**Product**
ISO 80 centering ring with O-ring: a loose, reusable seal placed between two vacuum flanges.

**Who needs it**
Technicians who build and service pumping lines and chamber ports. They open these joints often and want them tight at the first attempt.

**Must fit**
- ISO-K 80 and ISO-F 80 flanges to ISO 1609, with a recess 83 mm across and 4.5 mm deep.
- Closed flange faces stand 3.9 mm apart.
- Joints close with claw clamps, or with eight M8 bolts at 10 N·m.
- The claws sit round a 110 mm flange rim. Nothing may stand past that rim in a closed joint, cold or in a bake.

**Targets**
- Flange bores line up within 0.5 mm.
- Passes at least 450 l/s of air in molecular flow.
- Works down to 1e-8 mbar, with a helium leak below 1e-8 mbar·l/s.
- Withstands venting to 0.2 bar above atmosphere.
- Runs at up to 150 °C and bakes at 180 °C.
- The seal still touches all round when a fitter tightens one side first.
- Extra bolt torque cannot crush the seal.
- At most 90 g, so that one hand can hold it against a vertical flange.

**Use and service**
- Fits either way up.
- The rubber is changed by hand, and everything else is used again.
- Sees air, nitrogen and argon, and is wiped with alcohol. No grease or plating on the vacuum side.

**Business**
- 1,500 a year.
- A middle-priced product.
- We are a small vacuum-fittings maker with sheet-metal, welding, milling, turning and finishing work in house. Outside suppliers offer castings, mouldings, pressings, springs, seals and other standard parts.

**Design reasoning**

**What the joint does to the ring**

Air pressure is the small load. On a seal circle of about 94 mm it closes the joint with 6,910 mm² × 0.101 MPa = 700 N. The bolts matter more: 10 N·m on an M8 gives about 10 / (0.2 × 0.008) = 6.25 kN, so eight give 50 kN. Rubber cannot limit that, so the flanges must stop on metal, 3.9 mm apart.

The 3.9 mm gap also picks the cord. A standard 3.53 mm cord would not reach both flanges, and a 6.99 mm cord would be squeezed by 44%. A 5.33 mm cord suits.

**One stop or two**

The simplest layout is a centering ring with a rib as the stop and the O-ring round the outside. It fails when one side is tightened first. The flange pivots on the rib's edge, and the far side of the seal is about 92 mm away. Losing the whole 1.3 mm of squeeze takes a tip of only 0.014 rad, which is a dip of 0.14 mm at the flange's rim. I need a second stop outside the rubber. It will also back the cord during venting.

A closed outer ring is the obvious form, but the rubber needs somewhere to go. The fitted cord has a section of 21.2 mm². Between the rib's seat and a snug outer ring there is at most 5.2 × 3.9 = 20.3 mm², so the flanges could not reach the rib. A closed ring bored wide enough for the bulge would slip over the cord's 99 mm outside and fall off in handling. I therefore split the outer ring and let it open with the cord. A split ring turned at its resting size has no closing force there, so a garter spring round it supplies one.

**The centering ring**

The section is a T on its side: a thin sleeve with a rib round its middle, alike at both ends. The lips are 82.7 mm across in the 83 mm recess. Each flange can sit 0.15 mm off centre, and the two can differ by 0.3 mm. Each lip is 2.05 mm high, well short of the recess's floor. Lead-in chamfers are 0.2 mm.

The bore is 80 mm. At 11.6 l/s per cm², its 50.3 cm² would pass about 580 l/s as a bare opening, and the 8 mm length brings that down to about 530 l/s. The sleeve's wall is 1.35 mm, which still turns well.

The rib is 90 mm across and 3.9 mm thick. Between the relief at the foot of each lip and the 0.15 mm edge radius, its flat runs from 84 to 89.7 mm diameter, an area of 778 mm². The full 50 kN gives 64 MPa, well under the yield of stainless 304. I choose steel because these faces and thin lips are knocked about and used again. On the rib's face, a 0.2 mm root radius would stand only about 0.006 mm high at the recess's edge with the flange centred, but up to 0.2 mm high under a sharp-edged flange pushed fully to one side. It therefore lies below that face, in a turned relief 0.25 mm deep that runs out to 84 mm diameter.

The O-ring is AS568-340, 85.09 × 5.33 mm, in FKM of 75 Shore A for the bake. A seat root of 88.6 mm stretches it by 4.1% and thins the cord to about 5.2 mm. The next size up, with a bore of 88.27 mm, would hardly grip. The seat is 0.7 mm deep and has the cord's own radius. Its mouth is 3.55 mm wide, which just leaves room for the rounded rib edges; much deeper, and it would cut into them. The cord stands 0.65 mm proud on each side, and the squeeze is 1.3 / 5.2 = 25%.

**The spacer and its spring**

The spacer is 3.85 mm thick, 0.05 mm less than the rib, so that it can move. Its face bears out to 105.6 mm diameter, 7.95 mm beyond the rib's flat. A flange can tip 0.05 / 7.95 = 0.0063 rad before the spacer bears, which lifts the far side of the seal by 0.58 mm and leaves 0.72 mm of squeeze. I allow 0.01 to 0.09 mm of difference in thickness. At 0.09 mm, about 0.26 mm of squeeze remains.

The bore is 98.4 mm, with a seat 0.3 mm deep that keys on the cord's 99 mm outside. When clamped, the cord widens from 5.2 to an estimated 6.1 mm. The spacer then grows from 106 to about 107.8 mm, and its 4.5 mm split opens to about 10 mm. The split's ends are chamfered at 45° where they slide on the rubber. At rest, the split would close only if the spacer shrank by 4.5 / π = 1.4 mm on diameter, so the spacer always bears on the cord.

Aluminium 6061-T6 makes it about 9 g. In steel it would be about 26 g and take the product to about 88 g, which leaves little under the limit for a thick cord and turning tolerances.

The spring groove has a full-radius root at 102.2 mm diameter and is 2 mm wide and 1.9 mm deep. That leaves a 1.6 mm web behind it. If the whole 50 kN went through the web, its stress would be about 100 MPa, still well under the alloy's cold yield of about 275 MPa. Long bakes at 180 °C soften the T6 temper, so its hot strength must be checked.

The garter spring is stainless spring steel, with a 1.8 mm coil of 0.3 mm wire. Its 750 close coils are 225 mm long when free and 327 mm when fitted. The rate is 70,000 × 0.3⁴ / (8 × 1.5³ × 750) = 0.028 N/mm, so 102 mm of stretch pulls with 2.9 N. Its outside is 105.8 mm across, just inside the spacer's rim.

**Making 1,500 a year**

Dies and moulds do not pay at this volume, and both metal rings are round with close thicknesses, so I turn them. The centering ring comes from hollow bar in two chuckings, with one small cut for the relief on each side, then is deburred, passivated and cleaned for vacuum. The process asks for open seats, root radii and no knife edges. The spacer is turned from tube in two chuckings, split on the mill, tumbled and washed. Its split is wide enough for an ordinary cutter. The O-ring is a stock size, and the spring is bought as a joined loop.

**Putting it together**

All pieces are washed and dried. The O-ring is stretched over the rib's edge and snaps into its seat without a twist. The spacer is spread at its split and closes over the cord. The spring is rolled over the rim into its groove, with its joint opposite the split. Changing the rubber reverses this by hand.

**Check against the brief**

- Recess and 3.9 mm face gap: met. The root radius lies below the rib's face, so even a sharp-edged flange sits flat when it is fully to one side.
- Bores within 0.5 mm: not shown. It is 0.3 mm at nominal sizes, and the tolerances of recess and lips have yet to be fitted into the 0.2 mm left.
- Flow of 450 l/s: met, about 530 l/s.
- Mass of 90 g: met, about 71 g.
- Either way up, rubber changed by hand, no grease or plating: met.
- Air, nitrogen, argon and alcohol: met for ethanol and isopropanol. Methanol can swell FKM, so the grade must be checked for it.
- Everything but the rubber used again: to be tested for the spacer, whose groove walls may stay bent after a badly tipped closing. If they do, the groove and its spring must be narrower.
- Seal touching with one side tightened: missed at the worst sizes. When the thinnest spacer first bears, 0.26 mm of squeeze is left with a nominal cord, and 0.13 mm with the thinnest, less any set in a reused one. The groove's walls can then give until the web bears, 6.25 mm beyond the rib's flat. That lifts the far side by 0.09 / 6.25 × 92 = 1.3 mm, the whole squeeze. The spacer needs a closer thickness or stiffer walls, and then a test. Bolts, which stand outside the spacer, can also lever the flange about its rim unless the far bolts hold it.
- Torque cannot crush the seal: met at the rib. The spacer is to be tested. Its 0.05 mm gap closes when each flange dishes by only about 0.003 rad, and bolt load then goes through aluminium. A tipped flange first meets the 0.93 mm walls beside the spring groove. One bolt fully tightened first can bend them by about 0.01 mm, or 0.02 mm on the thinnest spacer, before the solid web takes the load.
- Within the 110 mm rim: not shown. The clamped spacer is nominally 107.8 mm across, and the thickest cord gives about 108.3 mm. At 180 °C the rubber swells by about 8%, which can add 0.8 mm on diameter. The extreme is 108.3 + 0.8 + 0.3 + 0.4 = 109.8 mm, where the 0.3 mm allows for a flange off centre and the 0.4 mm for errors in my estimates of bulge and swelling. A spacer 107.8 mm across at rest would let the flange tip less, but could reach 111.6 mm. The sum leaves out the metal parts' tolerances and any ovalness of the opened spacer. I must add these, and make the spacer smaller if they use up the last 0.2 mm. I will measure the gap to the claws.
- 150 °C running and 180 °C bake: 304 and FKM suit, but the spacer's hot strength is open and the joint is to be tested. In hard-bolted flanges the spacer must slide against friction to make room for the hot rubber.
- Venting at 0.2 bar: to be tested. The pressure pushes the cord out with 0.02 × 3.9 = 0.08 N/mm, and the spring returns only about 0.06 N/mm. The squeezed cord's grip on the flanges must hold the rest.
- 1e-8 mbar and the helium leak: to be tested.
- Middle price: not costed.

design.py (build123d, millimetres) builds the pieces and their assembly, and ends with product, the parts list, where each made piece names the folder of its shop programs. Its other words: joins: how the copies of a body hold; flexible: thin and springy; order: each copy with the way it comes from, and how far; part_of: the larger machine; yearly: how many are made in a year; spec: the ratings, loads, sizes and flows of such a product.

FILE: design.py
from build123d import *


# Centering ring: the lips enter the 83 recess of an ISO-K 80 or ISO-F 80 flange (ISO 1609)
BORE_D = 80
LIP_D = 82.7
HEIGHT = 8
RIB_D = 90
RIB_T = 3.9  # the flanges' metal stop
RIB_EDGE_R = 0.15  # so that the rib does not mark the flanges
SEAT_D = 88.6  # root of the O-ring's seat
RELIEF_D = 84  # turned into the rib's faces at the foot of each lip
RELIEF_DEPTH = 0.25  # sinks the root radius, so that a flange off centre still reaches the rib
ROOT_R = 0.2
LEAD_IN = 0.2

# O-ring AS568-340, 85.09 x 5.33 when free, stretched 4% into its seat (under 5% on the smallest ring)
CORD = 5.2  # as thinned by that stretch; the two flanges squeeze it by 25%, down to the rib
SEAL_D = SEAT_D + CORD

# Spacer ring: split, so that it opens against the spring as the squeezed O-ring bulges
SPACER_D = 106  # 107.8 when clamped and 109.8 at the extreme, within the 110 rim of an ISO-K 80 flange
SPACER_BORE = 98.4
SPACER_T = RIB_T - 0.05  # just free to open; it bears the clamps' load as soon as a flange tips or dishes
GROOVE_D = 102.2  # root of the spring groove
GROOVE_W = 2
RIM_BREAK = 0.2
BORE_BREAK = 0.3  # leads the bore over the O-ring
SPLIT_W = 4.5
SPLIT_BREAK = 0.2  # at the seat's root, so that the ends slide on the rubber
SPLIT_ANGLE = -63.5

# Garter spring: wound close, and stretched round the spacer
COIL_D = 1.8
WIRE = 0.3
COILS = 750
FREE_LENGTH = COILS * WIRE  # 225 free and 327 fitted: it pulls with about 3 N
LOOP_D = GROOVE_D + COIL_D
NIB_D = 1.3  # one end is wound smaller and screwed into the other, opposite the split
NIB_COILS = 7


def make_centering_ring():
    with BuildPart() as ring:
        with BuildSketch(Plane.XZ) as section:
            with Locations((BORE_D / 2, 0)):
                Rectangle((LIP_D - BORE_D) / 2, HEIGHT, align=(Align.MIN, Align.CENTER))
                chamfer(section.vertices(), LEAD_IN)
                Rectangle((RELIEF_D - BORE_D) / 2, RIB_T - 2 * RELIEF_DEPTH, align=(Align.MIN, Align.CENTER))
            with Locations((RELIEF_D / 2, 0)):
                Rectangle((RIB_D - RELIEF_D) / 2, RIB_T, align=(Align.MIN, Align.CENTER))
            roots = [v for group in section.vertices().group_by(Axis.X)[-3:-1] for v in group.sort_by(Axis.Y)[1:-1]]
            fillet(roots, ROOT_R)
            fillet(section.vertices().group_by(Axis.X)[-1], RIB_EDGE_R)
            with Locations((SEAL_D / 2, 0)):  # hollow seat
                Circle(CORD / 2, mode=Mode.SUBTRACT)
        revolve(axis=Axis.Z)
    return ring.part


def make_o_ring():
    with BuildPart() as o_ring:
        Torus(SEAL_D / 2, CORD / 2)
    return o_ring.part


def make_spacer_ring():
    with BuildPart() as spacer:
        with BuildSketch(Plane.XZ) as section:
            with Locations((SPACER_BORE / 2, 0)):
                Rectangle((SPACER_D - SPACER_BORE) / 2, SPACER_T, align=(Align.MIN, Align.CENTER))
            chamfer(section.vertices().group_by(Axis.X)[-1], RIM_BREAK)
            chamfer(section.vertices().group_by(Axis.X)[0], BORE_BREAK)
            with Locations((SEAL_D / 2, 0)):  # hollow seat that keys on the O-ring
                Circle(CORD / 2, mode=Mode.SUBTRACT)
            with Locations((SPACER_D / 2, 0)):  # U groove for the spring
                SlotOverall(SPACER_D - GROOVE_D, GROOVE_W, mode=Mode.SUBTRACT)
        revolve(axis=Axis.Z)
        with BuildSketch():  # the split
            Rectangle(SPACER_D, SPLIT_W, align=(Align.MIN, Align.CENTER))
            with Locations((SEAL_D / 2, 0)):  # 45 degree chamfer inside each end
                RegularPolygon((CORD + SPLIT_W) / 2 + SPLIT_BREAK, 4)
        extrude(amount=SPACER_T, both=True, mode=Mode.SUBTRACT)
    return spacer.part


def make_garter_spring():
    main = 2 * COILS - 4  # half coils before the nib, which lies half a pitch on, between the first coils
    ends = []
    for i in range(main + 2 * NIB_COILS):
        coil_d, step = (COIL_D, i) if i < main else (NIB_D, i + 1)
        radius = (LOOP_D - (-1) ** i * (coil_d - WIRE)) / 2
        ends.append(Vector(-radius, 0).rotate(Axis.Z, step * 180 / COILS))
    coils = Wire([TangentArc(ends[i], ends[i + 1], tangent=(0, 0, (-1) ** i)).edge() for i in range(len(ends) - 1)])
    with BuildPart() as spring:
        with BuildSketch(Location(ends[0])):
            Circle(WIRE / 2)
        sweep(path=coils, clean=False)
    return spring.part


if __name__ == "__main__":
    place = Location((0, 0, HEIGHT / 2), (0, 0, SPLIT_ANGLE))
    assembly = Compound(children=[
        place * make_centering_ring(),  # Centering ring-1
        place * make_o_ring(),  # O-ring-1
        place * make_spacer_ring(),  # Spacer ring-1
        place * make_garter_spring(),  # Garter spring-1
    ])

product = {
    "name": "ISO 80 centering ring with O-ring and spring-closed spacer",
    "yearly": 1500,
    "part_of": "ISO-K or ISO-F 80 vacuum flange joint",
    "pieces": {
        "Centering ring": {"folder": "centering_ring", "material": "stainless steel 304", "finish": "stainless steel"},
        "O-ring": {"bought": "O-ring AS568-340, FKM 75 Shore A", "material": "rubber FKM", "finish": "black rubber", "grams": 12},
        "Spacer ring": {"folder": "spacer_ring", "material": "aluminium 6061-T6", "finish": "aluminium"},
        "Garter spring": {
            "bought": f"garter spring, joined loop, coil {COIL_D}, wire {WIRE}, free length {FREE_LENGTH:.0f}",
            "material": "stainless spring steel 301",
            "finish": "stainless steel", "flexible": True, "grams": 2,
        },
    },
    "joins": [
        ["O-ring-1", "Centering ring-1", "snap"],  # held in the seat by its own stretch
        ["Spacer ring-1", "O-ring-1", "snap"],  # keyed on the cord and kept shut by the spring
        ["Garter spring-1", "Spacer ring-1", "snap"],  # held in the groove by its own tension
    ],
    "order": [
        {"put": ["Centering ring-1"]},
        {"put": ["O-ring-1"], "from": [0, 0, 1], "travel": HEIGHT},  # stretched over the rib
        {"put": ["Spacer ring-1"], "from": [0, 0, 1], "travel": HEIGHT},  # spread at its split
        {"put": ["Garter spring-1"], "from": [0, 0, 1], "travel": HEIGHT},  # rolled over the rim
    ],
    "spec": {
        "size": [SPACER_D, SPACER_D, HEIGHT],
        "grams": 71,
        "mates": [["Centering ring-1", "ISO80 ring", [0, 0, (HEIGHT + side * RIB_T) / 2], [0, 0, side]] for side in (1, -1)],
        "vacuum": ["Centering ring-1", "O-ring-1"],
        "wetted": ["Centering ring-1", "O-ring-1"],
        "meets": ["air", "N2", "Ar"],
        "mbar": 1e-8,
        "bake_c": 180,
        "range_c": [0, 150],
    },
}
